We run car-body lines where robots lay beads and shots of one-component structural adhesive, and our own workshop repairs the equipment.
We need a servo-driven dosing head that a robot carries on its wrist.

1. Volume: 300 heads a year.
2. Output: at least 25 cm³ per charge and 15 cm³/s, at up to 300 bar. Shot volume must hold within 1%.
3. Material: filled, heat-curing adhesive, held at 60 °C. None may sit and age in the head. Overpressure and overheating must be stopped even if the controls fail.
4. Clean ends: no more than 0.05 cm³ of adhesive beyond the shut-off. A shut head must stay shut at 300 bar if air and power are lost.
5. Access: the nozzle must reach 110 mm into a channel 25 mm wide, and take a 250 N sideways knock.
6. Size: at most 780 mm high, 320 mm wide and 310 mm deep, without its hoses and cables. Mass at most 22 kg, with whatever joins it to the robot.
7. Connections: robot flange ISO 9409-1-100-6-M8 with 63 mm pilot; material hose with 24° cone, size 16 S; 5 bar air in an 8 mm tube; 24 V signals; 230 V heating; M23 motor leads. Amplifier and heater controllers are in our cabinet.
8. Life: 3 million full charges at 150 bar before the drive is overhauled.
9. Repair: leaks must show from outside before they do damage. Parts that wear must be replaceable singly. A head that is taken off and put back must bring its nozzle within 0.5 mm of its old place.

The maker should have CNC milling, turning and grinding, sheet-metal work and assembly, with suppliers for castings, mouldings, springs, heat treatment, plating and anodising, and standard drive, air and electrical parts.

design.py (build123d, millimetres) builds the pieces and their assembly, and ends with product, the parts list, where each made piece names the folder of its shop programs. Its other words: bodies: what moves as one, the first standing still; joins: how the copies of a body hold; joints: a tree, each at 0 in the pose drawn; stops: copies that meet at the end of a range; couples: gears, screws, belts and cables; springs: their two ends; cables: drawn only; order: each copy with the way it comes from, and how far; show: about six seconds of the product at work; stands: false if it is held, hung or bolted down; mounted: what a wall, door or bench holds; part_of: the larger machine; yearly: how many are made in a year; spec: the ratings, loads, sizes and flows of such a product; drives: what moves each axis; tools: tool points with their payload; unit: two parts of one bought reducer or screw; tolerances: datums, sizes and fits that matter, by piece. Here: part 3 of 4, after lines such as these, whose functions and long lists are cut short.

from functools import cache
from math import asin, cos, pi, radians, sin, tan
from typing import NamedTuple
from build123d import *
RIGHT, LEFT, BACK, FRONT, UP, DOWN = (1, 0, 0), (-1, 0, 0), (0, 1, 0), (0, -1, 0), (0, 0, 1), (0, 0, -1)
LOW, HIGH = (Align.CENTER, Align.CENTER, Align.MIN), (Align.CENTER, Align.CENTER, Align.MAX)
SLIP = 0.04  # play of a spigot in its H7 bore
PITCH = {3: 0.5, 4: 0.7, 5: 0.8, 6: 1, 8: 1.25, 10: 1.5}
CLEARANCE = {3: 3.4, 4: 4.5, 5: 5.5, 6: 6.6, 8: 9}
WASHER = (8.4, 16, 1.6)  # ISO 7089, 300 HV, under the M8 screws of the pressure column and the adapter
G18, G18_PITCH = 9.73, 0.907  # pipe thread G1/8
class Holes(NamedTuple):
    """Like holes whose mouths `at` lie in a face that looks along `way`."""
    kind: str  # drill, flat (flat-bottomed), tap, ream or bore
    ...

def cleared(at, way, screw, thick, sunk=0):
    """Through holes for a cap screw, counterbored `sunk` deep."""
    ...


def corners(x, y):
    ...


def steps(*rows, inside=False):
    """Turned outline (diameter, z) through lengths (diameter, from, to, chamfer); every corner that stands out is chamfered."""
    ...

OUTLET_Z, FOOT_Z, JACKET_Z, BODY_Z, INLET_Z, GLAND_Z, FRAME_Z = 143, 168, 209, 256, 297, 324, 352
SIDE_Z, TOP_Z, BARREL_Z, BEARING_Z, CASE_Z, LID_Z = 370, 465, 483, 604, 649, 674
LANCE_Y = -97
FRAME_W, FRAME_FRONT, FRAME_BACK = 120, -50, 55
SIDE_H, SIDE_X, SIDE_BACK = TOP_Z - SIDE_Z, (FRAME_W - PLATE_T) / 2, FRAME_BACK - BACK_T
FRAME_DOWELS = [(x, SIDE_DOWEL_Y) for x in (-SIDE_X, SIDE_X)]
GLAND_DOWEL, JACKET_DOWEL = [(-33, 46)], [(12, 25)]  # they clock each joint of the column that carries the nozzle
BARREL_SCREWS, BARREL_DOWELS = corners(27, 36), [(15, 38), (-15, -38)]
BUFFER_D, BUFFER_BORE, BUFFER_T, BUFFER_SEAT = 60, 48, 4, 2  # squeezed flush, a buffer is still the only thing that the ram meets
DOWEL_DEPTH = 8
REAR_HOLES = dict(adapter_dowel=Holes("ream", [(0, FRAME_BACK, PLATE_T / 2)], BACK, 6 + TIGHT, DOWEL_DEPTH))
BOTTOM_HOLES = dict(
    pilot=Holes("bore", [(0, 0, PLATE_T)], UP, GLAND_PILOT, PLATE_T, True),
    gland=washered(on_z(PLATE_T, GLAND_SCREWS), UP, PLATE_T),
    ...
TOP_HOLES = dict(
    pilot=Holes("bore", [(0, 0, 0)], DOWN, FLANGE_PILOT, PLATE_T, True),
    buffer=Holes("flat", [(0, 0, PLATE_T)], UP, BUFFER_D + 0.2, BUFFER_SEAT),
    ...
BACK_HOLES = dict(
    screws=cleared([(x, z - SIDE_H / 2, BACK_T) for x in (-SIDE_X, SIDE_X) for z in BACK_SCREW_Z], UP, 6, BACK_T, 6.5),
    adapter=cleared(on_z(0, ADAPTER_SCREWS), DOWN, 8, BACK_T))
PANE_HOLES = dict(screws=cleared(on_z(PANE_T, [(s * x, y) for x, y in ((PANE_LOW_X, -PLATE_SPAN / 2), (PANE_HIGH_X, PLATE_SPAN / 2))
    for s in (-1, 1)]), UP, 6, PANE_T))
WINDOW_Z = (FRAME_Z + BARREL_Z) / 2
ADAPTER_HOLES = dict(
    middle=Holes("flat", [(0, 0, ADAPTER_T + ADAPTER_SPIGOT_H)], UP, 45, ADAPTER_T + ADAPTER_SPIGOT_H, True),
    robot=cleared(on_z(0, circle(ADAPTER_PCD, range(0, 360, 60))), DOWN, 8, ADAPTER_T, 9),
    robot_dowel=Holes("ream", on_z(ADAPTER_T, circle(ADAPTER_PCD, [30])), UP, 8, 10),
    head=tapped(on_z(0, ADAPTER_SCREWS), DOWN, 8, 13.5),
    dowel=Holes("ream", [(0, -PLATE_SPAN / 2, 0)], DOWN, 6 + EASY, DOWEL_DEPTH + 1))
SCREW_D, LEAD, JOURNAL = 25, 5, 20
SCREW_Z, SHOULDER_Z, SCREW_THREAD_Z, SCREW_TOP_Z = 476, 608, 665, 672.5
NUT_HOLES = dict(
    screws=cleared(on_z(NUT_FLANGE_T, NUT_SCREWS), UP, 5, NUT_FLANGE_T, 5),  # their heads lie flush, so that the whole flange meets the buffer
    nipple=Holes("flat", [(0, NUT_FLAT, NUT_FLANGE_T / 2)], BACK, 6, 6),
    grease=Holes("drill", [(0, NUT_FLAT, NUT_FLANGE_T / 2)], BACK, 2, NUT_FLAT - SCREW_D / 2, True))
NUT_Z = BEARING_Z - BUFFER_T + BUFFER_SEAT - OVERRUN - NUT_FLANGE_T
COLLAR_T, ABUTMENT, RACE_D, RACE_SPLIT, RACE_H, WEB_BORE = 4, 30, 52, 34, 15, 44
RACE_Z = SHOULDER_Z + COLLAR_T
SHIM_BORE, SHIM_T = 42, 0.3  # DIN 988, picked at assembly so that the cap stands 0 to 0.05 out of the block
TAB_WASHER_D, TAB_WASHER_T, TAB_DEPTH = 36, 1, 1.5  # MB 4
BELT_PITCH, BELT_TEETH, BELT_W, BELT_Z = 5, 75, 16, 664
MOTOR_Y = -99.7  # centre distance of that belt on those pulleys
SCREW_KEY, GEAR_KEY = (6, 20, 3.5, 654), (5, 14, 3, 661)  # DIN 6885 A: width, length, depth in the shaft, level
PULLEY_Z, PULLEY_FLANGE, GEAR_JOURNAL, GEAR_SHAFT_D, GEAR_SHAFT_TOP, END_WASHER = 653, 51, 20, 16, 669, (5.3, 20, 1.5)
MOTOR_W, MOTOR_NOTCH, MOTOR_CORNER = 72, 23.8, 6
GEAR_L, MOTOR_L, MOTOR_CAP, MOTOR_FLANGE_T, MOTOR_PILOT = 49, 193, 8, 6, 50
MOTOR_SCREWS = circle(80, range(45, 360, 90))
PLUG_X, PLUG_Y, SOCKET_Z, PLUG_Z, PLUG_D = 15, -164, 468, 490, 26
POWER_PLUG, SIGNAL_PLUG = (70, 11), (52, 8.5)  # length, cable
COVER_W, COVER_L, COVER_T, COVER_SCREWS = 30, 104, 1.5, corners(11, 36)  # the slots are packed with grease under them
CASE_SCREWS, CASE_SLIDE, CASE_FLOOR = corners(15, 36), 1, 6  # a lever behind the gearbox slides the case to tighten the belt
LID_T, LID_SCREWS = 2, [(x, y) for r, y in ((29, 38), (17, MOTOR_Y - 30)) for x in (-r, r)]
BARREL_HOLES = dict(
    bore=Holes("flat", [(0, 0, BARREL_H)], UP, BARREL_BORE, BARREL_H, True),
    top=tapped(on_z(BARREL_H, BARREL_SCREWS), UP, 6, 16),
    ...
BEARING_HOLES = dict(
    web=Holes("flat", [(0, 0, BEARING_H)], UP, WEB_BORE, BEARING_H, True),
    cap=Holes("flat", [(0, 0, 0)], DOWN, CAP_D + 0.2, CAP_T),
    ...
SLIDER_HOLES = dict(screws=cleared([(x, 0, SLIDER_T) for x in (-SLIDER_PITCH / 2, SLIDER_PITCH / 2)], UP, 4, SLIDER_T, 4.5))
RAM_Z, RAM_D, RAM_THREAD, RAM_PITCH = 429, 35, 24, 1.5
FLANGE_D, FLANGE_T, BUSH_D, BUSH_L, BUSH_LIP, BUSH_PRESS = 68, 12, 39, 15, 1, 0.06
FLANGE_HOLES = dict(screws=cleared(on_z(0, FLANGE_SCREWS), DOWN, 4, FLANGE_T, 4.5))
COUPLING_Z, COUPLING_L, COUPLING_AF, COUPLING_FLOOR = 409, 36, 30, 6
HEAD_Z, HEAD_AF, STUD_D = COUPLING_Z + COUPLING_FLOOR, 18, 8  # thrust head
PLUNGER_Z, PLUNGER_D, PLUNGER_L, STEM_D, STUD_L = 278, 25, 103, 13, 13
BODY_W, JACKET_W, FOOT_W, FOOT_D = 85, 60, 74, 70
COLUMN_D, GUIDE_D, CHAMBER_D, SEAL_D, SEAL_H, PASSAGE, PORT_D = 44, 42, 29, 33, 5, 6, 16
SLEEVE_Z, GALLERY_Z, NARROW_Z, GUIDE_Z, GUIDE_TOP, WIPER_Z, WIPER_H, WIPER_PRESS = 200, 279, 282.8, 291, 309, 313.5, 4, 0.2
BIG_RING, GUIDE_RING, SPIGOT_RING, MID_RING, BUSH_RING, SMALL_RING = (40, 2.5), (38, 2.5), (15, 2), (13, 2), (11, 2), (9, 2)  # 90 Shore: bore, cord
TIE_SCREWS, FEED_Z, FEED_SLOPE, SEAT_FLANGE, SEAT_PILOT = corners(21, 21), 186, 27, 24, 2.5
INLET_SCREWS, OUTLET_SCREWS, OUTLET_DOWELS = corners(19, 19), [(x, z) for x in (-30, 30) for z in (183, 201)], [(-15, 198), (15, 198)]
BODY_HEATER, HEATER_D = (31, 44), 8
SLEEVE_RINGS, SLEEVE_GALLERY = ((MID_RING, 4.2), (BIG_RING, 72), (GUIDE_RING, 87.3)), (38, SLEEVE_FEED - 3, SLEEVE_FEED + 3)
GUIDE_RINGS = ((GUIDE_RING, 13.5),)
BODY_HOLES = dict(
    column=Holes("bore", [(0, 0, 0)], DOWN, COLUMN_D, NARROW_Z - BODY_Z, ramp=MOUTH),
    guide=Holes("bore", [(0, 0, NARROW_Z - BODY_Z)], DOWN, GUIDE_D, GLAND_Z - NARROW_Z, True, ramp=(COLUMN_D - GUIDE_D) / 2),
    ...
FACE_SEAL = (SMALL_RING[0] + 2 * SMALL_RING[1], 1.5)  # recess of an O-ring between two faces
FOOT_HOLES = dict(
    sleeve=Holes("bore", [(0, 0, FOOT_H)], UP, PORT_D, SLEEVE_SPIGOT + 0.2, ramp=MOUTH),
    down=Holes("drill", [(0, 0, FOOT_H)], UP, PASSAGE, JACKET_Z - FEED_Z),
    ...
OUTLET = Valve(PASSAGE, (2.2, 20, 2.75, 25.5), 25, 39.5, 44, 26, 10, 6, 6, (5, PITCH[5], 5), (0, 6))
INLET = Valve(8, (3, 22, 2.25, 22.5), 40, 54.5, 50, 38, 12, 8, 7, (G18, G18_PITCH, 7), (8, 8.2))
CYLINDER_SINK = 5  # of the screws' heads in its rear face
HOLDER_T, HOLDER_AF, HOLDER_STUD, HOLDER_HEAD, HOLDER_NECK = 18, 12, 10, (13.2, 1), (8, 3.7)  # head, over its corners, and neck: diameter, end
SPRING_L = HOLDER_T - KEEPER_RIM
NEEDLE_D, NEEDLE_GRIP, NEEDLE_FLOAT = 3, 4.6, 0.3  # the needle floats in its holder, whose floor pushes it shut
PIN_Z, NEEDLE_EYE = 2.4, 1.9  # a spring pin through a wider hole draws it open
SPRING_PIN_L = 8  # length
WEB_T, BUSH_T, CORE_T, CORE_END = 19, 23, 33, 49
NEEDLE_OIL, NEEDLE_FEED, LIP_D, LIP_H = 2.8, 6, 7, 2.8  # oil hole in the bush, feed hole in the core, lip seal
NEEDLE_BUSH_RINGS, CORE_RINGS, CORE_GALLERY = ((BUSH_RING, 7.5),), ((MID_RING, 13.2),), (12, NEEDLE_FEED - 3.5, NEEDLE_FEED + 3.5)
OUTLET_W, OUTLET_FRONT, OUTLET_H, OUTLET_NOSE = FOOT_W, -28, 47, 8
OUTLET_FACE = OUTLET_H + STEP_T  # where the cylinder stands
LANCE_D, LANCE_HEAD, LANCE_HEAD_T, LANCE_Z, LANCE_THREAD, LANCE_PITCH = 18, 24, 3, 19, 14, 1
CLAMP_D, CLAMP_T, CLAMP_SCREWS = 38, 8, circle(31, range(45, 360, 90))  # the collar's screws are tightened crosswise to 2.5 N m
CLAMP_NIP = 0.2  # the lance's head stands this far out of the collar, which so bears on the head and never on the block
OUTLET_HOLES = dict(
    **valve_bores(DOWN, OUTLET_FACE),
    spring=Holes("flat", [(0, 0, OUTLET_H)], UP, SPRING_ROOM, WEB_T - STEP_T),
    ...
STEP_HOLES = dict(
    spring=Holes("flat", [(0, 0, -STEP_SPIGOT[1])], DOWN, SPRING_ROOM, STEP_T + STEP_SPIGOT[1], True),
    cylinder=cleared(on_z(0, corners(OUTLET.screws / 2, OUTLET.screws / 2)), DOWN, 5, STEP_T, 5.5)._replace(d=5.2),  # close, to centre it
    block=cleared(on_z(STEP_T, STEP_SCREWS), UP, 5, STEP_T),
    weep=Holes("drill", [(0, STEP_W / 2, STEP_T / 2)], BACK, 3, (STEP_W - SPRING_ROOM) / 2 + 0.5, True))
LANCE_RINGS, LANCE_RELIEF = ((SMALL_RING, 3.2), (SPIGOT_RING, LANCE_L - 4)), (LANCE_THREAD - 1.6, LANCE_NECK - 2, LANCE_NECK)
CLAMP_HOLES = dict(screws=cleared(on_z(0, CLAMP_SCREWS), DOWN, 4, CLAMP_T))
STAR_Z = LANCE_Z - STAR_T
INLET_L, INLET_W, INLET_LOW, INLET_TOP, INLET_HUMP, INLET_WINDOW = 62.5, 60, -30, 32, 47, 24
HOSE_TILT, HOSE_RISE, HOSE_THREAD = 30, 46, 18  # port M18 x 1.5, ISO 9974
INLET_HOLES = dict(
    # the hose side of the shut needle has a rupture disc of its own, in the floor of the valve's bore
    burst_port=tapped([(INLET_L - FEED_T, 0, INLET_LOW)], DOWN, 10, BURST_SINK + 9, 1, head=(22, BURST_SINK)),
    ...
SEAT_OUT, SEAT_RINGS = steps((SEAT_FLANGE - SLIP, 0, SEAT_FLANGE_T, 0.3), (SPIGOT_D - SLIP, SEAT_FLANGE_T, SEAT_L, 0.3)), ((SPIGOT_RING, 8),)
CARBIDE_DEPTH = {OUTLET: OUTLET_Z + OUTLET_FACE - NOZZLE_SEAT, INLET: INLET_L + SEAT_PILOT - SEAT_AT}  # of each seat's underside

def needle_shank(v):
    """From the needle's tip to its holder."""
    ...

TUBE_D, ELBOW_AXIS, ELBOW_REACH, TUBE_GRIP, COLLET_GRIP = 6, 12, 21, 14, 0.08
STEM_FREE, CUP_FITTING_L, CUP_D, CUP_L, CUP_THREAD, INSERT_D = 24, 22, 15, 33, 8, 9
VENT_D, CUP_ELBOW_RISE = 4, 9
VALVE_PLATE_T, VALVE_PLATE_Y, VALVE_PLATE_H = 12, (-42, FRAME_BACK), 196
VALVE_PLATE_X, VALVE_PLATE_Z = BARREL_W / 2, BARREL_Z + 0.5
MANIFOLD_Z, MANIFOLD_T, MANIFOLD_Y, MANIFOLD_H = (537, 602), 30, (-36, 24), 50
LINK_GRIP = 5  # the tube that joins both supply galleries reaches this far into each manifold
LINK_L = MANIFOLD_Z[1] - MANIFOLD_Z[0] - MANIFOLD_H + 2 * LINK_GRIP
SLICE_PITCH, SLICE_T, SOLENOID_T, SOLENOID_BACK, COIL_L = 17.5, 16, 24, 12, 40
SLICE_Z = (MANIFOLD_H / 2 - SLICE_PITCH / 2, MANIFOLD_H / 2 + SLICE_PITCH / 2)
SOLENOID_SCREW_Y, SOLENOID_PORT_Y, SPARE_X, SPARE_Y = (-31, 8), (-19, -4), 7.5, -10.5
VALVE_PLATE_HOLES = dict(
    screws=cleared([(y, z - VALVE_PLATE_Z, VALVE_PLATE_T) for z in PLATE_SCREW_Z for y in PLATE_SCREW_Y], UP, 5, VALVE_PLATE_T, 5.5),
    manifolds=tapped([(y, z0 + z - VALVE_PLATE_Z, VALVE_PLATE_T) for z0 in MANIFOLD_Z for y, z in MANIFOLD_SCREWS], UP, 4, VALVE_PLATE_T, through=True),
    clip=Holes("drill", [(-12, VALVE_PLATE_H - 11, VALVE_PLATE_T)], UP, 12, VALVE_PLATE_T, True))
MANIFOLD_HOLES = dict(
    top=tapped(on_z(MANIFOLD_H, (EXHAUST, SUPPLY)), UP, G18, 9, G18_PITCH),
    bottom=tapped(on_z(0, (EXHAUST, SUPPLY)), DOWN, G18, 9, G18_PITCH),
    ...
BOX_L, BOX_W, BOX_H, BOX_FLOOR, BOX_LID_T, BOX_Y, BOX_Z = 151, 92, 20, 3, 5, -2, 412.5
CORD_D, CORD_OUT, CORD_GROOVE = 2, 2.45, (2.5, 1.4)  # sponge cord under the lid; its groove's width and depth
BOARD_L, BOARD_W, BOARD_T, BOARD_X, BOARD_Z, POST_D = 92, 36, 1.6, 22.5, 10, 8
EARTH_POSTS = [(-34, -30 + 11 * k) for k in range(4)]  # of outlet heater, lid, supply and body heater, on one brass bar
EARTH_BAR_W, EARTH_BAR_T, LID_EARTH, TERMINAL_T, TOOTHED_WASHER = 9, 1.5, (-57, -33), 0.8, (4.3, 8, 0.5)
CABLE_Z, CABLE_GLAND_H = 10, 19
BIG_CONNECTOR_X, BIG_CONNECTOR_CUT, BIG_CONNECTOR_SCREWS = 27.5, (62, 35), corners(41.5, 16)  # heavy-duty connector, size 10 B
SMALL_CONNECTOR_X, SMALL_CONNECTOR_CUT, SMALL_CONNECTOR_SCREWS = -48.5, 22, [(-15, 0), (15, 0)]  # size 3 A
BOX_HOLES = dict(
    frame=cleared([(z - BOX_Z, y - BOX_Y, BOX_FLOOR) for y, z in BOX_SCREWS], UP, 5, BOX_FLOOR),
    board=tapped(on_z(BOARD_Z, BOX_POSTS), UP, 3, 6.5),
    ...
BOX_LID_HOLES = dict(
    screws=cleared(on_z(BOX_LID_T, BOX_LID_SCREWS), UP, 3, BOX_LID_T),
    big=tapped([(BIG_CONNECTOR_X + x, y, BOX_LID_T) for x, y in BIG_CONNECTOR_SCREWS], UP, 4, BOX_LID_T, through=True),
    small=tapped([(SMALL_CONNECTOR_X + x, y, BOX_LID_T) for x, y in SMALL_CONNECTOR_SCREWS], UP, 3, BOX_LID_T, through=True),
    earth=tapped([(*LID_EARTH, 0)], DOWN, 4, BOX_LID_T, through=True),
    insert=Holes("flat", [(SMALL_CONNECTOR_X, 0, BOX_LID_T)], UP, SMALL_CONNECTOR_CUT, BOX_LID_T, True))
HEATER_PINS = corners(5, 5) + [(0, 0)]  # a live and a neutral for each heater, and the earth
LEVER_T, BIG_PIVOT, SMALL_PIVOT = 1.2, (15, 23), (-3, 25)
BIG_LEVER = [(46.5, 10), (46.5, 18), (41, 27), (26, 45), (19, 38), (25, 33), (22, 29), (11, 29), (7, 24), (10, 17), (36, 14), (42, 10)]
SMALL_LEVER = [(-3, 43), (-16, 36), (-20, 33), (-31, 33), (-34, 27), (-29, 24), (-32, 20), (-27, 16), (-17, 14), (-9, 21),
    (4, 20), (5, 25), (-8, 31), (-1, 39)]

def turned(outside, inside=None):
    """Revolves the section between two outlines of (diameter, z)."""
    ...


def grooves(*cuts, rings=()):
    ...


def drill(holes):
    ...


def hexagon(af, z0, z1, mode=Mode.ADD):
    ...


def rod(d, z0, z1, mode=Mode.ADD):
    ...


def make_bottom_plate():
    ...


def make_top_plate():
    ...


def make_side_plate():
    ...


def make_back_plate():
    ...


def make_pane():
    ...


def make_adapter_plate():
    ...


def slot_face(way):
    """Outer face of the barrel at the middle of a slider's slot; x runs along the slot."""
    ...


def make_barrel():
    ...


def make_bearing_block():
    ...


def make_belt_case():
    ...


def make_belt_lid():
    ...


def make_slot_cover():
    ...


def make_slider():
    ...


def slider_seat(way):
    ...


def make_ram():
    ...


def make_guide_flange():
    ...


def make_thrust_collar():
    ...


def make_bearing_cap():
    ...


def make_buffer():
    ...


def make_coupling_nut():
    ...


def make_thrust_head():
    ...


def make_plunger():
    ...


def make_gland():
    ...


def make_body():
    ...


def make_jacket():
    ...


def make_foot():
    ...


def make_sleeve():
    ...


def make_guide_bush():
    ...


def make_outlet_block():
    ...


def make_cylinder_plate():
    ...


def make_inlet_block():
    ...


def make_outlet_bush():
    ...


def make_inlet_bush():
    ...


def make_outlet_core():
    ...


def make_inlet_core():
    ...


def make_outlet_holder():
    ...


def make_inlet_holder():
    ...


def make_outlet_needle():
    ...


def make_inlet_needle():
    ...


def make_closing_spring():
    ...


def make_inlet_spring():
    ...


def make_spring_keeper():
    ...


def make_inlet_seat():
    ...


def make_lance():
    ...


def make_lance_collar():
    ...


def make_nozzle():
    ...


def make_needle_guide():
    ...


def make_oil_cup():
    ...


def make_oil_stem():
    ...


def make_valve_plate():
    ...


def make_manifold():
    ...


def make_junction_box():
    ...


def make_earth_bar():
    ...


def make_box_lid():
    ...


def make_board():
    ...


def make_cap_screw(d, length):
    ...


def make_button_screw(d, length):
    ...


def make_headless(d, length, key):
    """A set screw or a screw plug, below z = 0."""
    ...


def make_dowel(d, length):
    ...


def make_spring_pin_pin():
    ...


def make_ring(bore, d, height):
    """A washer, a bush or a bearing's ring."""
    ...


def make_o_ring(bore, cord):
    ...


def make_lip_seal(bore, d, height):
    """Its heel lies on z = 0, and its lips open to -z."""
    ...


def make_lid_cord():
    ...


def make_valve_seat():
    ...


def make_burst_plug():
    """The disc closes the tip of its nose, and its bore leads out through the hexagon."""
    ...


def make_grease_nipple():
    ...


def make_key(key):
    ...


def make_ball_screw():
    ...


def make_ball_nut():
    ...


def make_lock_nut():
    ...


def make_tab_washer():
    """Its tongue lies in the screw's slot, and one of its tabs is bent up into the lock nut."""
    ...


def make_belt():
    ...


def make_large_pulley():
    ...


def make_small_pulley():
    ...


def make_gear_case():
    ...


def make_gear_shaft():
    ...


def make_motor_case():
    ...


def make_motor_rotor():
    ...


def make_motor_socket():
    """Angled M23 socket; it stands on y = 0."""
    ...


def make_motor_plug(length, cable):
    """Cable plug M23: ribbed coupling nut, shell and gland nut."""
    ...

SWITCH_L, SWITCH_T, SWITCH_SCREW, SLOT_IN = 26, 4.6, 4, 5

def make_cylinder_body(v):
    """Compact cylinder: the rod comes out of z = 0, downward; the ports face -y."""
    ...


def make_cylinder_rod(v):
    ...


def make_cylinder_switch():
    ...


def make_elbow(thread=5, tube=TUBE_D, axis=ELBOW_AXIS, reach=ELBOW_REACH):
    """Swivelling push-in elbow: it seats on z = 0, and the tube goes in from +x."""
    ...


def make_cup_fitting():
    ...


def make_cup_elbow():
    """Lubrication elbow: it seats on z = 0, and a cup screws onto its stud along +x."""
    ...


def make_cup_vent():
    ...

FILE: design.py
def make_insert():
    with BuildPart() as insert:
        rod(INSERT_D, -CUP_THREAD, 0)
        Hole(CUP_THREAD / 2)
    return insert.part

def make_link_fitting():
    with BuildPart() as fitting:
        turned(steps((G18, -7, 0), (13, 0, 4), (10, 4, 5.5, 0.3)))
        rod(TUBE_D - COLLET_GRIP, -LINK_GRIP, 5.5, Mode.SUBTRACT)
        hexagon(4, -7, 0, Mode.SUBTRACT)
    return fitting.part


def make_silencer():
    with BuildPart() as silencer:
        turned(steps((G18, -6, 0), (13, 0, 8), (15, 8, 47, 1.2)))
        grooves((14.2, 14, 14.6), (14.2, 40, 40.6))  # seams of its end caps
        rod(6, -6, 42, Mode.SUBTRACT)
        rod(9, 46, 47, Mode.SUBTRACT)
    return silencer.part


def make_port_cap():
    with BuildPart() as cap:
        hexagon(9, 0, 5)
        rod(5, -4, 0)
    return cap.part


def make_solenoid_valve():
    """Two 3/2 slices on one coil block, with its foot on x = 0. The lower is normally closed and opens a needle; the upper is normally open
    and shuts it. Each has its outlet twice on top and once through the manifold, and one of the three is used."""
    front = MANIFOLD_Y[0]
    with BuildPart() as valve:
        with BuildSketch(Plane.XZ.offset(-front)):
            with Locations(*[(SOLENOID_T / 2, z) for z in SLICE_Z]):
                RectangleRounded(SOLENOID_T, SLICE_T, 1.5)
        extrude(amount=front - SOLENOID_BACK)
        with Locations((2, SOLENOID_BACK, MANIFOLD_H / 2)):
            Box(SOLENOID_T - 6, 30, SLICE_PITCH - SLICE_T, align=(Align.MIN, Align.MAX, Align.CENTER))
        drill(dict(
            screws=cleared([(SOLENOID_T, y, z) for y in SOLENOID_SCREW_Y for z in SLICE_Z], RIGHT, 3, SOLENOID_T, 5),
            ports=Holes("flat", [(SOLENOID_T, y, z) for y in SOLENOID_PORT_Y for z in SLICE_Z], RIGHT, 5, 5),
            buttons=Holes("flat", [(SPARE_X, front, z) for z in SLICE_Z], FRONT, 10, 1.5),
            lamps=Holes("flat", [(SPARE_X + 9, front, z) for z in SLICE_Z], FRONT, 2.5, 0.5)))
    return valve.part


def make_solenoid_coil():
    with BuildPart() as coil:
        with BuildSketch(Plane.XZ.offset(-SOLENOID_BACK)):
            with Locations((0, MANIFOLD_H / 2)):
                RectangleRounded(SOLENOID_T + 8, SLICE_PITCH + SLICE_T, 2, align=(Align.MIN, Align.CENTER))
        extrude(amount=-COIL_L)
        with Locations(Plane((SOLENOID_T / 2, SOLENOID_BACK + COIL_L, MANIFOLD_H / 2), z_dir=BACK)):
            rod(8, 0, 6)
            rod(3.2, 0, 6, Mode.SUBTRACT)
    return coil.part


def make_override_button():
    with BuildPart() as button:
        turned(steps((10, -1.5, 0.8, 0.3)))
    return button.part


HOSE_BEND = Plane((0, 0, 54), z_dir=(0, -sin(pi / 4), cos(pi / 4)))


def make_hose_elbow():
    """Adjustable 45 degree elbow for a hose with a 24 degree cone, size 16 S."""
    with BuildPart() as elbow:
        turned(steps((HOSE_THREAD, -12, 0, 1), (21, 0, 54, 0)))
        for af, z0, z1 in ((24, 0, 9), (27, 14, 33), (24, 36, 50)):
            hexagon(af, z0, z1)
        with Locations(HOSE_BEND):
            Sphere(11.8)
            rod(22, 0, 14)
            rod(27, 12, 25)
            rod(8, 0, 25, Mode.SUBTRACT)
            with Locations((0, 0, 25)):
                Cone(8, 10, 9, align=HIGH, mode=Mode.SUBTRACT)
        rod(9, -12, 55, Mode.SUBTRACT)
    return elbow.part


# ---- Bought: electric parts
HEATER_CAP, PROBE_L, PRESSURE_L, PLUG_THREAD, PLUG_TURN = 9, 20, 42, 7, 14
CUTOUT_H, CUTOUT_LEAD = 8, 5.2
AIR_SWITCH_L = 40


def make_heater(length, out, angled=False):
    """Cartridge heater that stands `out` of its bore, whose mouth is z = 0; an angled one's cable leaves along +x."""
    with BuildPart() as heater:
        turned(steps((HEATER_D - 0.03, out - length, out, 0.4), (13, out, out + HEATER_CAP, 1.5)))
        with Locations(Plane((0, 0, out + HEATER_CAP / 2), z_dir=RIGHT if angled else UP)):
            rod(6.2, -2.5, HEATER_CAP, Mode.SUBTRACT)
    return heater.part


def make_probe():
    with BuildPart() as probe:
        turned(steps((4, -18, -8, 0.3), (8, -8, 0), (11, 0, PROBE_L, 0), (12, PROBE_L, PROBE_L + PLUG_THREAD, 0.3)))
        hexagon(12, 0, 6)
    return probe.part


def make_thermal_cutout():
    """Its cable leaves along +x."""
    with BuildPart() as cutout:
        hexagon(10, 0, 3)
        turned(steps((4, -5, 0, 0.4), (9.5, 0, CUTOUT_H)))
        with Locations(Plane((0, 0, CUTOUT_LEAD), z_dir=RIGHT)):
            rod(3.2, 1, 6, Mode.SUBTRACT)
    return cutout.part


def make_pressure_sensor():
    with BuildPart() as sensor:
        turned(steps((7.95, (PASSAGE - FOOT_D) / 2, -10, 0.2), (14, -10, 0, 0.8), (19, 0, PRESSURE_L - 3), (12, PRESSURE_L - 3, PRESSURE_L + PLUG_THREAD)))
        hexagon(19, 0, 8)
    return sensor.part


def make_air_switch():
    with BuildPart() as switch:
        turned(steps((G18, -7, 0), (16, 0, AIR_SWITCH_L - 3), (12, AIR_SWITCH_L - 3, AIR_SWITCH_L + PLUG_THREAD)))
        hexagon(17, 0, 8)
    return switch.part


def make_sensor_plug():
    """Moulded angled plug M12; its cable leaves along +x."""
    with BuildPart() as plug:
        turned(steps((15, 0, PLUG_THREAD + 1), (13, PLUG_THREAD + 1, PLUG_TURN + 7, 2)))
        rod(12, 0, PLUG_THREAD, Mode.SUBTRACT)
        with Locations(Plane((0, 0, PLUG_TURN), z_dir=RIGHT)):
            rod(10, 0, 14)
            rod(4.2, 8, 14, Mode.SUBTRACT)
    return plug.part


@cache
def make_cable_gland(*bores):
    """M12 x 1.5; bores are (x, diameter) of its sealing insert."""
    with BuildPart() as gland:
        turned([(10.6, -6), (12, -5.3), (12, 5), (13.4, 5), (13.4, 15), (9, CABLE_GLAND_H)])
        hexagon(14, 0, 4.6)
        hexagon(14, 5.6, 12)
        for x, d in bores:
            with Locations((x, 0)):
                Hole(d / 2)
    return gland.part


def make_connector_housing(flange, wall, room, high, screws, screw, pivots):
    with BuildPart() as housing:
        with BuildSketch():
            RectangleRounded(*flange, 4)
            with Locations(*screws):
                Circle(CLEARANCE[screw] / 2, mode=Mode.SUBTRACT)
        extrude(amount=screw)
        with BuildSketch():
            RectangleRounded(*wall, 3)
        extrude(amount=high)
        for x, z in pivots:  # headed pins of the levers
            with Locations(*[Plane((x, 0, z), z_dir=way) for way in (FRONT, BACK)]):
                rod(4, 0, wall[1] / 2 + LEVER_T)
                rod(6, wall[1] / 2 + LEVER_T, wall[1] / 2 + LEVER_T + 1)
        with BuildSketch():
            RectangleRounded(*room, 2)
        extrude(amount=high, mode=Mode.SUBTRACT)
    return housing.part


def make_connector_insert(room, high, rows, pitch):
    with BuildPart() as insert:
        with BuildSketch(Plane.XY.offset(4)):
            RectangleRounded(*room, 2)
        extrude(amount=high - 6)
        with Locations((0, 0, high - 2)), GridLocations(pitch, pitch, *rows):
            Hole(1.5, 8)
    return insert.part


def make_heater_insert(room, high):
    """The head takes power, so it has the pins, and the supply's cable the sockets."""
    with BuildPart() as insert:
        with BuildSketch(Plane.XY.offset(4)):
            RectangleRounded(*room, 2)
        extrude(amount=high - 14)
        with Locations(*HEATER_PINS):
            rod(2.5, high - 10, high - 2)
    return insert.part


def make_lever(outline, width, bar, pivot):
    """Locking lever: two hooked cheeks and a thumb bar."""
    with BuildPart() as lever:
        with BuildSketch(Plane.XZ.offset(width / 2), Plane.XZ.offset(-width / 2 - LEVER_T)):
            with BuildLine():
                Polyline(*outline, close=True)
            make_face()
            fillet(vertices(), 1.2)
            with Locations(pivot):
                Circle(1.98, mode=Mode.SUBTRACT)  # tight on its pin
        extrude(amount=LEVER_T, dir=FRONT)
        with Locations((bar[0], 0, bar[1])):
            Box(LEVER_T, width, bar[2])
    return lever.part


def make_ring_terminal():
    with BuildPart() as terminal:
        rod(8, 0, TERMINAL_T)
        Box(9, 4, TERMINAL_T, align=(Align.MIN, Align.CENTER, Align.MIN))
        with Locations(Plane((7, 0, 2.2), z_dir=RIGHT)):
            rod(4.4, 0, 8)
            rod(2.6, 0, 8, Mode.SUBTRACT)
        Hole(2.15)
    return terminal.part


def make_strap(width, depth, radius, thick, high):
    """Hook-and-loop strap, wound round a bundle of that width and depth."""
    with BuildPart() as strap:
        with BuildSketch():
            RectangleRounded(width + 2 * thick, depth + 2 * thick, radius + thick)
        extrude(amount=high / 2, both=True)
        fillet(strap.edges().filter_by(Axis.Z, reverse=True), 0.6 * thick)
        with BuildSketch():
            RectangleRounded(width, depth, radius)
        extrude(amount=high, both=True, mode=Mode.SUBTRACT)
    return strap.part


# ---- Where the pieces stand
def facing(at, way, arm=None):
    """A place whose z looks along `way`, and whose x along `arm`."""
    return Plane(at, x_dir=arm, z_dir=way).location


def mouths(place, holes, out=0, arm=None):
    """Places at the mouths of a piece's holes, `out` above them."""
    return [place * facing(at, holes.way, arm) * Pos(0, 0, out) for at in holes.at]


def seats(place, holes, out=0):
    """Places where the heads of the screws bear."""
    return mouths(place, holes, out - (holes.head[1] if holes.head else 0))


def level(z):
    return Pos(0, 0, z)


def o_rings(place, rings, size):
    return [place * level(z) * make_o_ring(*ring) for ring, z in rings if ring == size]


def swung(a, b, angle):
    """The direction a, turned by an angle towards b."""
    return Vector(a) * cos(radians(angle)) + Vector(b) * sin(radians(angle))


BOTTOM_AT, TOP_AT, BARREL_AT, BEARING_AT, CASE_AT = map(level, (FRAME_Z, TOP_Z, BARREL_Z, BEARING_Z, CASE_Z))
GLAND_AT, BODY_AT, FOOT_AT, RAM_AT, FLANGE_AT = map(level, (GLAND_Z, BODY_Z, FOOT_Z, RAM_Z, TOP_Z - FLANGE_T))
SIDES_AT = [Pos(x, 0, SIDE_Z) for x in (-SIDE_X, SIDE_X)]
BACK_AT, ADAPTER_AT = facing((0, SIDE_BACK, WINDOW_Z), BACK, LEFT), facing((0, FRAME_BACK, WINDOW_Z), BACK, LEFT)
PANE_AT = facing((0, FRAME_FRONT, WINDOW_Z), FRONT, RIGHT)
SLIDERS_AT = [RAM_AT * slider_seat(way).location for way in (FRONT, BACK)]
COVERS_AT = [BARREL_AT * slot_face(way).location * Rot(0, 0, 90) for way in (FRONT, BACK)]
MOTOR_AT, BELT_TURN = Pos(0, MOTOR_Y, CASE_Z), Rot(0, 0, -90)
OUTLET_AT, INLET_AT = Pos(0, LANCE_Y, OUTLET_Z), Pos(BODY_W / 2, 0, INLET_Z)
STEP_AT, NOZZLE_AT = OUTLET_AT * level(OUTLET_H), Pos(0, LANCE_Y, 0)
CLAMP_AT, LANCE_AT = OUTLET_AT * level(-CLAMP_T - CLAMP_NIP), NOZZLE_AT * level(LANCE_Z)
VALVE_AT = {OUTLET: OUTLET_AT * level(OUTLET_FACE) * Rot(0, 0, 90), INLET: INLET_AT * Pos(INLET_L, 0, 0) * Rot(0, 90, 0)}
SEAT_AT_BODY = VALVE_AT[INLET] * level(-INLET_L - SEAT_PILOT)
VALVE_PLATE_AT = facing((VALVE_PLATE_X, 0, VALVE_PLATE_Z), RIGHT, BACK)
MANIFOLDS_AT = [Pos(VALVE_PLATE_X + VALVE_PLATE_T, 0, z) for z in MANIFOLD_Z]
SOLENOIDS_AT = [place * Pos(MANIFOLD_T, 0, 0) for place in MANIFOLDS_AT]
TOP_PORTS, BOTTOM_PORTS = ([mouths(place, MANIFOLD_HOLES[end]) for place in MANIFOLDS_AT] for end in ("top", "bottom"))  # [manifold][exhaust, supply]
BOX_AT = facing((-FRAME_W / 2, BOX_Y, BOX_Z), LEFT, UP)
BOX_LID_AT, BOARD_AT = BOX_AT * level(BOX_H), BOX_AT * Pos(BOARD_X, 0, BOARD_Z)
BIG_CONNECTOR_AT, SMALL_CONNECTOR_AT = (BOX_LID_AT * Pos(x, 0, BOX_LID_T) for x in (BIG_CONNECTOR_X, SMALL_CONNECTOR_X))
EARTHS_AT = [BOX_AT * Pos(*post, BOARD_Z + EARTH_BAR_T) * Rot(0, 0, 180) for post in EARTH_POSTS] + mouths(BOX_LID_AT, BOX_LID_HOLES["earth"], arm=BACK)
LOW_GLANDS, TOP_GLANDS, REAR_GLANDS = mouths(BOX_AT, BOX_HOLES["low_glands"]), mouths(BOX_AT, BOX_HOLES["top_gland"], arm=BACK), mouths(BOX_AT,
    BOX_HOLES["rear_glands"], arm=RIGHT)
TWIN = 1.7  # the two cables of a twin gland lie this far from its middle
SHEATH = 10  # a cable's sheath reaches this far into the box
SWITCHES_AT = {OUTLET: VALVE_AT[OUTLET] * Rot(0, 0, 180) * Pos(OUTLET.side / 2 - SLOT_IN, 0, 5), INLET: VALVE_AT[INLET] * Pos(INLET.side / 2 - SLOT_IN, 0, 16)}
HEATERS_AT = mouths(BODY_AT, BODY_HOLES["heater"], arm=LEFT) + mouths(OUTLET_AT, OUTLET_HOLES["heater"])
PROBES_AT = mouths(BODY_AT, BODY_HOLES["probe_port"], arm=LEFT) + mouths(OUTLET_AT, OUTLET_HOLES["probe_port"], arm=swung(UP, BACK, 45))
CUTOUTS_AT = mouths(BODY_AT, BODY_HOLES["cutout"], arm=swung(LEFT, DOWN, 40)) + mouths(OUTLET_AT, OUTLET_HOLES["cutout"], arm=swung(UP, BACK, 45))
PRESSURE_AT = mouths(FOOT_AT, FOOT_HOLES["sensor_port"], arm=UP)[0]
AIR_SWITCH_AT = facing(TOP_PORTS[1][1].position, UP, LEFT)  # at the end of the supply gallery
SENSOR_PLUGS = [place * level(PROBE_L) for place in PROBES_AT] + [PRESSURE_AT * level(PRESSURE_L), AIR_SWITCH_AT * level(AIR_SWITCH_L)]
OIL_ELBOWS = [mouths(place, holes[port], arm=UP)[0] for place, holes, port in (
    (OUTLET_AT, OUTLET_HOLES, "right_port"), (OUTLET_AT, OUTLET_HOLES, "left_port"), (INLET_AT, INLET_HOLES, "front_port"),
    (INLET_AT, INLET_HOLES, "back_port"))]
CYLINDER_ELBOWS = [facing((VALVE_AT[v] * Pos(x, -v.side / 2, z)).position, way, swung(UP, toward, angle))
                   for v, way, toward, angles in ((OUTLET, RIGHT, BACK, (30, 12)), (INLET, FRONT, LEFT, (28, 57))) for (x, z), angle in zip(v.ports, angles)]
VALVE_ELBOWS = [place * facing((SOLENOID_T, SOLENOID_PORT_Y[0], z), RIGHT, swung(DOWN, BACK, 42)) for place in SOLENOIDS_AT for z in SLICE_Z]


def tube_mouth(elbow):
    """The place where a tube leaves an elbow, with z along the tube."""
    return elbow * facing((ELBOW_REACH, 0, ELBOW_AXIS), RIGHT)


CUPS_AT = [tube_mouth(elbow) * level(STEM_FREE + CUP_FITTING_L) for elbow in OIL_ELBOWS]
CUP_ELBOW_AT = mouths(BODY_AT, BODY_HOLES["fill_port"], arm=UP)[0]
CUPS_AT += [CUP_ELBOW_AT * facing((CUP_ELBOW_RISE, 0, ELBOW_AXIS), RIGHT)]  # the plunger's
NUT_AT = level(NUT_Z)
TIE_SEATS, GLAND_SEATS = seats(FOOT_AT, FOOT_HOLES["ties"]), seats(BOTTOM_AT, BOTTOM_HOLES["gland"])
BUNDLE = [facing(at, way, Vector(BACK).cross(Vector(way))) for at, way in (  # straps of the air tubes, from the top down
    ((127, 2, 566), (0, -0.1, -1)), ((111, -15, 464), (-0.33, -0.15, -1)), ((88, -26, 385), (-0.2, -0.1, -1)), ((51, -63, 311), (-0.3, -0.55, -1)))]
BUNDLE[0] *= Rot(0, 0, 90)  # its two tubes lie one behind the other
MOTOR_STRAP = facing((-10, PLUG_Y, 625), UP, RIGHT)

if __name__ == "__main__":
    assembly = Compound(children=[
        BODY_AT * make_body(),  # Body-1
        GLAND_AT * make_gland(),  # Gland-1
        level(JACKET_Z) * make_jacket(),  # Jacket-1
        FOOT_AT * make_foot(),  # Foot-1
        level(SLEEVE_Z) * make_sleeve(),  # Sleeve-1
        level(GUIDE_Z) * make_guide_bush(),  # Guide bush-1
        *[level(z) * make_lip_seal(PLUNGER_D, SEAL_D, SEAL_H) for z in (GUIDE_Z, GUIDE_TOP)],  # Plunger seal
        level(WIPER_Z) * Rot(180, 0, 0) * make_lip_seal(PLUNGER_D, SEAL_D + WIPER_PRESS, WIPER_H),  # Wiper-1
        *o_rings(level(SLEEVE_Z), SLEEVE_RINGS, BIG_RING),  # Column O-ring
        *[ring for z, rings in ((SLEEVE_Z, SLEEVE_RINGS), (GUIDE_Z, GUIDE_RINGS)) for ring in o_rings(level(z), rings, GUIDE_RING)],  # Guide O-ring
        *[Pos(x, y, z - DOWEL_DEPTH) * make_dowel(5, 16)
            for (x, y), z in zip(2 * JACKET_DOWEL + 2 * GLAND_DOWEL, (JACKET_Z, BODY_Z, GLAND_Z, FRAME_Z))],  # Column dowel
        *[place * make_ring(*WASHER) for place in TIE_SEATS + GLAND_SEATS],  # Column washer
        *[place * level(WASHER[2]) * make_cap_screw(8, 100) for place in TIE_SEATS],  # Tie screw
        *[place * level(WASHER[2]) * make_cap_screw(8, 55) for place in GLAND_SEATS],  # Gland screw
        mouths(BODY_AT, BODY_HOLES["vent_port"])[0] * make_headless(8, 8, 4),  # Oil plug-1
        *[place * plug for plug in [make_burst_plug()]
            for place in mouths(FOOT_AT, FOOT_HOLES["burst_port"]) + seats(INLET_AT, INLET_HOLES["burst_port"])],  # Burst plug
        level(PLUNGER_Z) * make_plunger(),  # Plunger-1
        level(COUPLING_Z) * Rot(0, 0, 30) * make_coupling_nut(),  # Coupling nut-1
        level(HEAD_Z) * make_thrust_head(),  # Thrust head-1

        BOTTOM_AT * make_bottom_plate(),  # Bottom plate-1
        TOP_AT * make_top_plate(),  # Top plate-1
        *[place * side for side in [make_side_plate()] for place in SIDES_AT],  # Side plate
        BACK_AT * make_back_plate(),  # Back plate-1
        PANE_AT * make_pane(),  # Pane-1
        ADAPTER_AT * make_adapter_plate(),  # Adapter plate-1
        *[place * make_cap_screw(8, 25) for place in seats(BOTTOM_AT, BOTTOM_HOLES["sides"]) + seats(TOP_AT, TOP_HOLES["sides"])],  # Frame screw
        *[Pos(x, y, z - DOWEL_DEPTH) * make_dowel(6, 16) for z in (SIDE_Z, TOP_Z) for x, y in FRAME_DOWELS],  # Frame dowel
        *[place * make_cap_screw(6, 16) for place in seats(BACK_AT, BACK_HOLES["screws"])],  # Back screw
        *[place * make_ring(6.4, 12, 1.6) for place in seats(PANE_AT, PANE_HOLES["screws"])],  # Pane washer
        *[place * make_cap_screw(6, 12) for place in seats(PANE_AT, PANE_HOLES["screws"], 1.6)],  # Pane screw
        *[place * make_ring(*WASHER) for place in seats(BACK_AT, BACK_HOLES["adapter"])],  # Adapter washer
        *[place * make_cap_screw(8, 25) for place in seats(BACK_AT, BACK_HOLES["adapter"], WASHER[2])],  # Adapter screw
        *[place * make_cap_screw(8, 25) for place in seats(ADAPTER_AT, ADAPTER_HOLES["robot"])],  # Robot screw
        *[mouths(plate, REAR_HOLES["adapter_dowel"], -DOWEL_DEPTH)[0] * make_dowel(6, 16) for plate in (BOTTOM_AT, TOP_AT)],  # Adapter dowel

        RAM_AT * make_ram(),  # Ram-1
        level(SCREW_Z) * make_ball_screw(),  # Ball screw-1
        NUT_AT * make_ball_nut(),  # Ball nut-1
        *[place * make_cap_screw(5, 16) for place in seats(NUT_AT, NUT_HOLES["screws"])],  # Nut screw
        mouths(NUT_AT, NUT_HOLES["nipple"], arm=RIGHT)[0] * make_grease_nipple(),  # Grease nipple-1
        mouths(BARREL_AT, BARREL_HOLES["grease"])[0] * make_headless(10, 8, 5),  # Grease plug-1
        *[place * slider for slider in [make_slider()] for place in SLIDERS_AT],  # Slider
        *[place * make_cap_screw(4, 16) for slider in SLIDERS_AT for place in seats(slider, SLIDER_HOLES["screws"])],  # Slider screw
        FLANGE_AT * make_guide_flange(),  # Guide flange-1
        FLANGE_AT * level(BUSH_LIP) * make_ring(RAM_D, BUSH_D + BUSH_PRESS, BUSH_L),  # Ram bush-1
        *[place * make_cap_screw(4, 16) for place in seats(FLANGE_AT, FLANGE_HOLES["screws"])],  # Flange screw
        *[level(z - BUFFER_SEAT) * buffer for buffer in [make_buffer()] for z in (BARREL_Z, BEARING_Z)],  # Buffer
        BARREL_AT * make_barrel(),  # Barrel-1
        *[Pos(x, y, z - DOWEL_DEPTH) * make_dowel(5, 16) for z in (BARREL_Z, BEARING_Z) for x, y in BARREL_DOWELS],  # Barrel dowel
        *[place * make_cap_screw(6, 25) for place in seats(TOP_AT, TOP_HOLES["barrel"])],  # Barrel screw
        *[place * cover for cover in [make_slot_cover()] for place in COVERS_AT],  # Slot cover
        *[place * Pos(x, y, COVER_T) * make_button_screw(3, 8) for place in COVERS_AT for x, y in COVER_SCREWS],  # Cover screw
        BEARING_AT * make_bearing_block(),  # Bearing block-1
        *[place * make_cap_screw(6, 50) for place in seats(BEARING_AT, BEARING_HOLES["barrel"])],  # Bearing block screw
        level(SHOULDER_Z) * make_thrust_collar(),  # Thrust collar-1
        BEARING_AT * make_bearing_cap(),  # Bearing cap-1
        level(RACE_Z - SHIM_T) * make_ring(SHIM_BORE, RACE_D - SLIP, SHIM_T),  # Bearing shim-1
        *[level(RACE_Z + z) * make_ring(JOURNAL, RACE_SPLIT, RACE_H) for z in (0, RACE_H)],  # Bearing inner ring
        *[level(RACE_Z + z) * make_ring(RACE_SPLIT + 0.06, RACE_D, RACE_H) for z in (0, RACE_H)],  # Bearing outer ring

        CASE_AT * make_belt_case(),  # Belt case-1
        *[CASE_AT * Pos(x, y, CASE_FLOOR) * make_ring(5.3, 10, 1) for x, y in CASE_SCREWS],  # Case washer
        *[CASE_AT * Pos(x, y, CASE_FLOOR + 1) * make_cap_screw(5, 16) for x, y in CASE_SCREWS],  # Case screw
        level(LID_Z) * make_belt_lid(),  # Belt lid-1
        *[Pos(x, y, LID_Z + LID_T) * make_button_screw(3, 8) for x, y in LID_SCREWS],  # Lid screw
        facing((JOURNAL / 2 - SCREW_KEY[2], 0, SCREW_KEY[3]), RIGHT, UP) * make_key(SCREW_KEY),  # Screw key-1
        CASE_AT * make_large_pulley(),  # Large pulley-1
        level(SCREW_THREAD_Z) * make_tab_washer(),  # Tab washer-1
        level(SCREW_THREAD_Z + TAB_WASHER_T) * make_lock_nut(),  # Lock nut-1
        level(BELT_Z) * BELT_TURN * make_belt(),  # Belt-1
        facing((GEAR_SHAFT_D / 2 - GEAR_KEY[2], MOTOR_Y, GEAR_KEY[3]), RIGHT, UP) * make_key(GEAR_KEY),  # Gear key-1
        Pos(0, MOTOR_Y, PULLEY_Z) * make_small_pulley(),  # Small pulley-1
        Pos(0, MOTOR_Y, GEAR_SHAFT_TOP) * make_ring(*END_WASHER),  # Pulley washer-1
        Pos(0, MOTOR_Y, GEAR_SHAFT_TOP + END_WASHER[2]) * make_button_screw(5, 10),  # Pulley screw-1
        MOTOR_AT * make_gear_case(),  # Gear case-1
        MOTOR_AT * make_gear_shaft(),  # Gear shaft-1
        MOTOR_AT * make_motor_case(),  # Motor case-1
        MOTOR_AT * make_motor_rotor(),  # Motor rotor-1
        MOTOR_AT * level(-140) * make_ring(35, 60, 80),  # Motor stator-1
        MOTOR_AT * level(-168) * make_ring(14.06, 60, 24),  # Motor brake-1
        MOTOR_AT * level(-MOTOR_L) * make_ring(8.06, 42, 18),  # Motor encoder-1
        *[Pos(x, MOTOR_Y - MOTOR_W / 2, SOCKET_Z) * socket for socket in [make_motor_socket()] for x in (-PLUG_X, PLUG_X)],  # Motor socket
        Pos(-PLUG_X, PLUG_Y, PLUG_Z) * make_motor_plug(*POWER_PLUG),  # Power plug-1
        Pos(PLUG_X, PLUG_Y, PLUG_Z) * make_motor_plug(*SIGNAL_PLUG),  # Feedback plug-1
        *[MOTOR_AT * facing((x, y, -MOTOR_FLANGE_T), DOWN) * make_cap_screw(5, 12) for x, y in MOTOR_SCREWS],  # Motor screw

        OUTLET_AT * make_outlet_block(),  # Outlet block-1
        STEP_AT * make_cylinder_plate(),  # Cylinder plate-1
        VALVE_AT[OUTLET] * make_cylinder_body(OUTLET),  # Outlet cylinder-1
        VALVE_AT[OUTLET] * make_cylinder_rod(OUTLET),  # Outlet piston-1
        VALVE_AT[OUTLET] * level(-HOLDER_T) * make_outlet_holder(),  # Outlet holder-1
        VALVE_AT[OUTLET] * level(-HOLDER_T - needle_shank(OUTLET)) * make_outlet_needle(),  # Outlet needle-1
        VALVE_AT[OUTLET] * level(-CORE_T) * make_outlet_bush(),  # Outlet bush-1
        VALVE_AT[OUTLET] * level(-CORE_END) * Rot(0, 0, 90) * make_outlet_core(),  # Outlet core-1
        *[VALVE_AT[OUTLET] * level(-t) * make_lip_seal(NEEDLE_D, LIP_D, LIP_H) for t in (BUSH_T, CORE_T)],  # Outlet seal
        LANCE_AT * make_lance(),  # Lance-1
        CLAMP_AT * make_lance_collar(),  # Lance collar-1
        NOZZLE_AT * make_nozzle(),  # Nozzle-1
        NOZZLE_AT * level(STAR_Z) * make_needle_guide(),  # Needle guide-1
        *[place * make_cap_screw(4, 16)  for place in seats(CLAMP_AT, CLAMP_HOLES["screws"])],  # Collar screw
        *[place * make_cap_screw(5, 16) for place in seats(STEP_AT, STEP_HOLES["cylinder"])],  # Cylinder screw
        *[place * make_cap_screw(5, 20) for place in seats(STEP_AT, STEP_HOLES["block"])],  # Cylinder plate screw
        *[place * make_cap_screw(5, 70) for place in seats(FOOT_AT, FOOT_HOLES["outlet"])],  # Outlet screw
        *[place * make_dowel(4, 12) for place in mouths(FOOT_AT, FOOT_HOLES["dowels"], -6)],  # Outlet dowel

        INLET_AT * make_inlet_block(),  # Inlet block-1
        VALVE_AT[INLET] * make_cylinder_body(INLET),  # Inlet cylinder-1
        VALVE_AT[INLET] * make_cylinder_rod(INLET),  # Inlet piston-1
        VALVE_AT[INLET] * level(-HOLDER_T) * make_inlet_holder(),  # Inlet holder-1
        VALVE_AT[INLET] * level(-HOLDER_T - needle_shank(INLET)) * make_inlet_needle(),  # Inlet needle-1
        VALVE_AT[INLET] * level(-CORE_T) * make_inlet_bush(),  # Inlet bush-1
        VALVE_AT[INLET] * level(-CORE_END) * Rot(0, 0, 90) * make_inlet_core(),  # Inlet core-1
        *[VALVE_AT[INLET] * level(-t) * make_lip_seal(NEEDLE_D, LIP_D, LIP_H) for t in (BUSH_T, CORE_T)],  # Inlet seal
        SEAT_AT_BODY * make_inlet_seat(),  # Inlet seat-1
        *[VALVE_AT[INLET] * Pos(x, y, INLET.length - CYLINDER_SINK) * make_cap_screw(5, 120) for x, y in INLET_SCREWS],  # Inlet screw

        mouths(INLET_AT, INLET_HOLES["hose_port"], arm=swung(RIGHT, DOWN, HOSE_TILT))[0] * Rot(0, 0, -22) * make_hose_elbow(),  # Hose elbow-1
        VALVE_AT[OUTLET] * level(-SPRING_L) * make_closing_spring(),  # Closing spring-1
        VALVE_AT[INLET] * level(-SPRING_L) * make_inlet_spring(),  # Inlet spring-1
        *[VALVE_AT[v] * level(-HOLDER_T) * keeper for keeper in [make_spring_keeper()] for v in (OUTLET, INLET)],  # Spring keeper
        *[VALVE_AT[v] * level(-CARBIDE_DEPTH[v]) * seat for seat in [make_valve_seat()] for v in (OUTLET, INLET)],  # Valve seat
        *[VALVE_AT[v] * facing((0, SPRING_PIN_L / 2, PIN_Z - HOLDER_T), BACK, RIGHT) * pin for pin in [make_spring_pin_pin()]
            for v in (OUTLET, INLET)],  # Needle pin
        *[ring for v in (OUTLET, INLET) for ring in o_rings(VALVE_AT[v] * level(-CORE_T), NEEDLE_BUSH_RINGS, BUSH_RING)],  # Bush O-ring
        *[ring for place, rings in [(VALVE_AT[v] * level(-CORE_END), CORE_RINGS) for v in (OUTLET, INLET)] + [(level(SLEEVE_Z), SLEEVE_RINGS)]
            for ring in o_rings(place, rings, MID_RING)],  # Port O-ring
        *[ring for place, rings in ((LANCE_AT, LANCE_RINGS), (SEAT_AT_BODY, SEAT_RINGS)) for ring in o_rings(place, rings, SPIGOT_RING)],  # Spigot O-ring
        *[*o_rings(LANCE_AT, LANCE_RINGS, SMALL_RING), *[place * make_o_ring(*SMALL_RING) for place in (
            SEAT_AT_BODY * level(FACE_SEAL[1] / 2), *mouths(FOOT_AT, FOOT_HOLES["forward"], -FACE_SEAL[1] / 2))]],  # Small O-ring
        *[place * make_elbow() for place in OIL_ELBOWS + CYLINDER_ELBOWS[:2] + VALVE_ELBOWS],  # Elbow
        *[place * make_elbow(G18) for place in CYLINDER_ELBOWS[2:]],  # Inlet elbow
        *[tube_mouth(place) * level(-TUBE_GRIP) * stem for stem in [make_oil_stem()] for place in OIL_ELBOWS],  # Oil stem
        *[place * fitting for fitting in [make_cup_fitting()] for place in CUPS_AT[:4]],  # Cup fitting
        CUP_ELBOW_AT * make_cup_elbow(),  # Cup elbow-1
        *[place * cup for cup in [make_oil_cup()] for place in CUPS_AT],  # Oil cup
        *[place * Rot(180, 0, 0) * insert for insert in [make_insert()] for place in CUPS_AT],  # Cup insert
        *[place * level(CUP_L) * vent for vent in [make_cup_vent()] for place in CUPS_AT],  # Cup vent

        VALVE_PLATE_AT * make_valve_plate(),  # Valve plate-1
        *[place * make_cap_screw(5, 16) for place in seats(VALVE_PLATE_AT, VALVE_PLATE_HOLES["screws"])],  # Valve plate screw
        *[place * manifold for manifold in [make_manifold()] for place in MANIFOLDS_AT],  # Manifold
        *[place * make_cap_screw(4, 35) for manifold in MANIFOLDS_AT for place in seats(manifold, MANIFOLD_HOLES["screws"])],  # Manifold screw
        *[place * make_headless(8, 8, 4) for manifold in MANIFOLDS_AT for place in mouths(manifold, MANIFOLD_HOLES["spare_ports"])],  # Spare plug
        *[place * make_headless(G18, 7.5, 5) for place in (TOP_PORTS[0][0], BOTTOM_PORTS[1][0])],  # Gallery plug
        AIR_SWITCH_AT * make_air_switch(),  # Air switch-1
        *[place * fitting for fitting in [make_link_fitting()] for place in (TOP_PORTS[0][1], BOTTOM_PORTS[1][1])],  # Link fitting
        TOP_PORTS[0][1] * level(-LINK_GRIP) * make_ring(TUBE_D - 2, TUBE_D, LINK_L),  # Link tube-1
        *[place * silencer for silencer in [make_silencer()] for place in (BOTTOM_PORTS[0][0], TOP_PORTS[1][0])],  # Silencer
        facing(BOTTOM_PORTS[0][1].position, DOWN, swung(BACK, RIGHT, 15)) * make_elbow(G18, 8, 18, 26),  # Supply elbow-1
        *[place * valve for valve in [make_solenoid_valve()] for place in SOLENOIDS_AT],  # Solenoid valve
        *[place * coil for coil in [make_solenoid_coil()] for place in SOLENOIDS_AT],  # Solenoid coil
        *[place * facing((SPARE_X, MANIFOLD_Y[0], z), FRONT) * button for button in [make_override_button()] for place in SOLENOIDS_AT
            for z in SLICE_Z],  # Override button
        *[place * facing((SOLENOID_T - 5, y, z), RIGHT) * make_cap_screw(3, 25) for place in SOLENOIDS_AT for y in SOLENOID_SCREW_Y
            for z in SLICE_Z],  # Solenoid screw
        *[place * facing((SOLENOID_T, SOLENOID_PORT_Y[1], z), RIGHT) * cap for cap in [make_port_cap()] for place in SOLENOIDS_AT for z in SLICE_Z],  # Port cap

        BOX_AT * make_junction_box(),  # Junction box-1
        BOX_LID_AT * make_box_lid(),  # Box lid-1
        BOX_LID_AT * level(-CORD_GROOVE[1] / 2) * make_lid_cord(),  # Lid cord-1
        BOARD_AT * make_board(),  # Board-1
        BOX_AT * level(BOARD_Z) * make_earth_bar(),  # Earth bar-1
        *[place * make_button_screw(5, 12) for place in seats(BOX_AT, BOX_HOLES["frame"])],  # Box screw
        *[place * make_button_screw(3, 12) for place in seats(BOX_LID_AT, BOX_LID_HOLES["screws"])],  # Box lid screw
        *[place * make_button_screw(3, 6) for place in mouths(BOX_AT, BOX_HOLES["board"], BOARD_T)],  # Board screw
        *[place * terminal for terminal in [make_ring_terminal()] for place in EARTHS_AT],  # Earth terminal
        *[place * level(TERMINAL_T) * make_ring(*TOOTHED_WASHER) for place in EARTHS_AT],  # Earth washer
        *[place * level(TERMINAL_T + TOOTHED_WASHER[2]) * make_button_screw(4, 8) for place in EARTHS_AT[:4]],  # Earth screw
        EARTHS_AT[4] * level(TERMINAL_T + TOOTHED_WASHER[2]) * make_button_screw(4, 6),  # Lid earth screw-1
        BIG_CONNECTOR_AT * make_connector_housing((93, 43), (73, 43), (60, 33), 29, BIG_CONNECTOR_SCREWS, 4,
            [BIG_PIVOT, (-BIG_PIVOT[0], BIG_PIVOT[1])]),  # Signal connector-1
        BIG_CONNECTOR_AT * make_connector_insert((60, 33), 29, (6, 4), 7),  # Signal insert-1
        *[BIG_CONNECTOR_AT * Rot(0, 0, a) * lever for lever in [make_lever(BIG_LEVER, 43, (45.8, 14, 6), BIG_PIVOT)] for a in (0, 180)],  # Signal lever
        *[place * make_button_screw(4, 8) for place in mouths(BOX_LID_AT, BOX_LID_HOLES["big"], 4)],  # Signal connector screw
        SMALL_CONNECTOR_AT * make_connector_housing((40, 28), (24, 24), (20, 20), 32, SMALL_CONNECTOR_SCREWS, 3, [SMALL_PIVOT]),  # Heater connector-1
        SMALL_CONNECTOR_AT * make_heater_insert((20, 20), 32),  # Heater insert-1
        SMALL_CONNECTOR_AT * make_lever(SMALL_LEVER, 24, (-27, 25, 14), SMALL_PIVOT),  # Heater lever-1
        *[place * make_button_screw(3, 8) for place in mouths(BOX_LID_AT, BOX_LID_HOLES["small"], 3)],  # Heater connector screw
        *[place * make_cable_gland((0, 6.5)) for place in LOW_GLANDS],  # Cable gland
        *[place * make_cable_gland((-TWIN, 3.2), (TWIN, 3.2)) for place in TOP_GLANDS + REAR_GLANDS],  # Twin gland
        HEATERS_AT[0] * make_heater(60, 0, angled=True),  # Body heater-1
        HEATERS_AT[1] * make_heater(40, 5),  # Outlet heater-1
        *[mouths(place, holes["heater_screw"], out)[0] * make_headless(4, 6, 2)
            for place, holes, out in ((BODY_AT, BODY_HOLES, -1), (OUTLET_AT, OUTLET_HOLES, 0))],  # Heater screw
        *[place * probe for probe in [make_probe()] for place in PROBES_AT],  # Temperature probe
        *[place * cutout for cutout in [make_thermal_cutout()] for place in CUTOUTS_AT],  # Thermal cut-out
        PRESSURE_AT * make_pressure_sensor(),  # Pressure sensor-1
        *[place * plug for plug in [make_sensor_plug()] for place in SENSOR_PLUGS],  # Sensor plug
        *[SWITCHES_AT[v] * switch for switch in [make_cylinder_switch()] for v in (OUTLET, INLET)],  # Cylinder switch
        *[SWITCHES_AT[v] * facing((4, 0, SWITCH_SCREW), RIGHT) * make_headless(3, 4, 1.5) for v in (OUTLET, INLET)],  # Switch screw
        *[place * strap for strap in [make_strap(12.6, 12.6, 3.1, 3, 20)] for place in BUNDLE[1:3]],  # Bundle strap
        *[place * strap for strap in [make_strap(12.6, 6.4, 3.1, 4, 20)] for place in BUNDLE[::3]],  # Tube strap
        MOTOR_STRAP * make_strap(21, 11.4, 5.5, 3, 15),  # Cable strap-1
    ])


# ---- The product
PALE, DARKER, LIGHT, BRIGHT, BLACK = (f"{colour} anodised aluminium" for colour in ("#b9bcb2", "#a3a69a", "#d0d2c6", "#c3c9d2", "#1b1b1e"))
AL, STAINLESS, CUTTING, HARD, BRONZE = "aluminium 6061-T6", "stainless steel 316", "stainless steel 303", "stainless steel 420", "phosphor bronze"
ALLOY = "alloy steel 42CrMo4"  # bought hardened and tempered
STRONG = "aluminium 7075-T6"  # the ram, both valve blocks, and the body: 300 bar puts 160 MPa on the edge of its bare inlet passage, which endures 250 pulsating
GREY, AIR_HOSE = "#6c7076 plastic", "black plastic air hose"
SERVO = "servo motor 0.75 kW 2.4 N m 3200 rpm with 24 V brake, absolute encoder and planetary gearbox 5:1"
BALL_SCREW = "ball screw and long nut 25 x 5, seven turns of balls, thread 132 long, 27 kN"
SCREW_BEARING = "angular contact ball bearing 7304 B-2RS, 20 x 52 x 15, 19 kN, matched back to back"
TWIN_VALVE = "twin pneumatic solenoid valve 3/2, one normally closed and one normally open, M5, 24 V DC 1 W, with base gasket"
SIGNAL_CONNECTOR = "heavy-duty connector 10 B, 24 pins, 10 A, two levers"
HEATER_CONNECTOR = "heavy-duty connector 3 A, male, 4 pins and earth, 230 V 10 A, one lever"


def made(name, material, finish, **more):
    return {name: {"folder": name.lower().replace(" ", "_"), "material": material, "finish": finish, **more}}


def bought(name, material, finish, grams, *threads, **more):
    return {"bought": name, "material": material, "finish": finish, "grams": grams, **({"threads": list(threads)} if threads else {}), **more}


def outer(d, pitch, z0, z1):
    return {"male": True, "d": d, "pitch": pitch, "from": [0, 0, z0], "to": [0, 0, z1]}


def inner(d, pitch, at, way, depth):
    """A tapped hole whose mouth `at` looks along `way`."""
    return {"male": False, "d": d, "pitch": pitch, "from": list(at), "to": list(Vector(at) - Vector(way) * depth)}


def cylinder_pieces(name, v, grams, holder_steel):
    unit = f"compact air cylinder {v.piston} x 5, ISO 21287, inside thread M{v.rod_thread}"
    ports = [inner(*v.port[:2], (x, -v.side / 2, z), FRONT, v.port[2]) for x, z in v.ports]
    screws = [inner(5, PITCH[5], (x, y, 0), DOWN, 12) for x, y in corners(v.screws / 2, v.screws / 2) if v is OUTLET]
    return {f"{name} cylinder": bought(unit, "aluminium", BRIGHT, grams[0], *ports, *screws),
            f"{name} piston": bought(unit, "stainless steel", "stainless steel", grams[1],
                inner(v.rod_thread, PITCH[v.rod_thread], (0, 0, -v.rod_out), DOWN, 12)),
            **made(f"{name} holder", *holder_steel, threads=[outer(v.rod_thread, PITCH[v.rod_thread], v.holder, v.holder + HOLDER_STUD)]),
            **made(f"{name} needle", HARD, "ground steel"),
            **made(f"{name} bush", BRONZE, "bronze", folder="outlet_bush"), **made(f"{name} core", STAINLESS, "stainless steel"),
            f"{name} seal": bought(f"spring-loaded PTFE lip seal {NEEDLE_D} x {LIP_D} x {LIP_H}, 400 bar", "PTFE", "#d8d0b8 plastic", 0.2)}
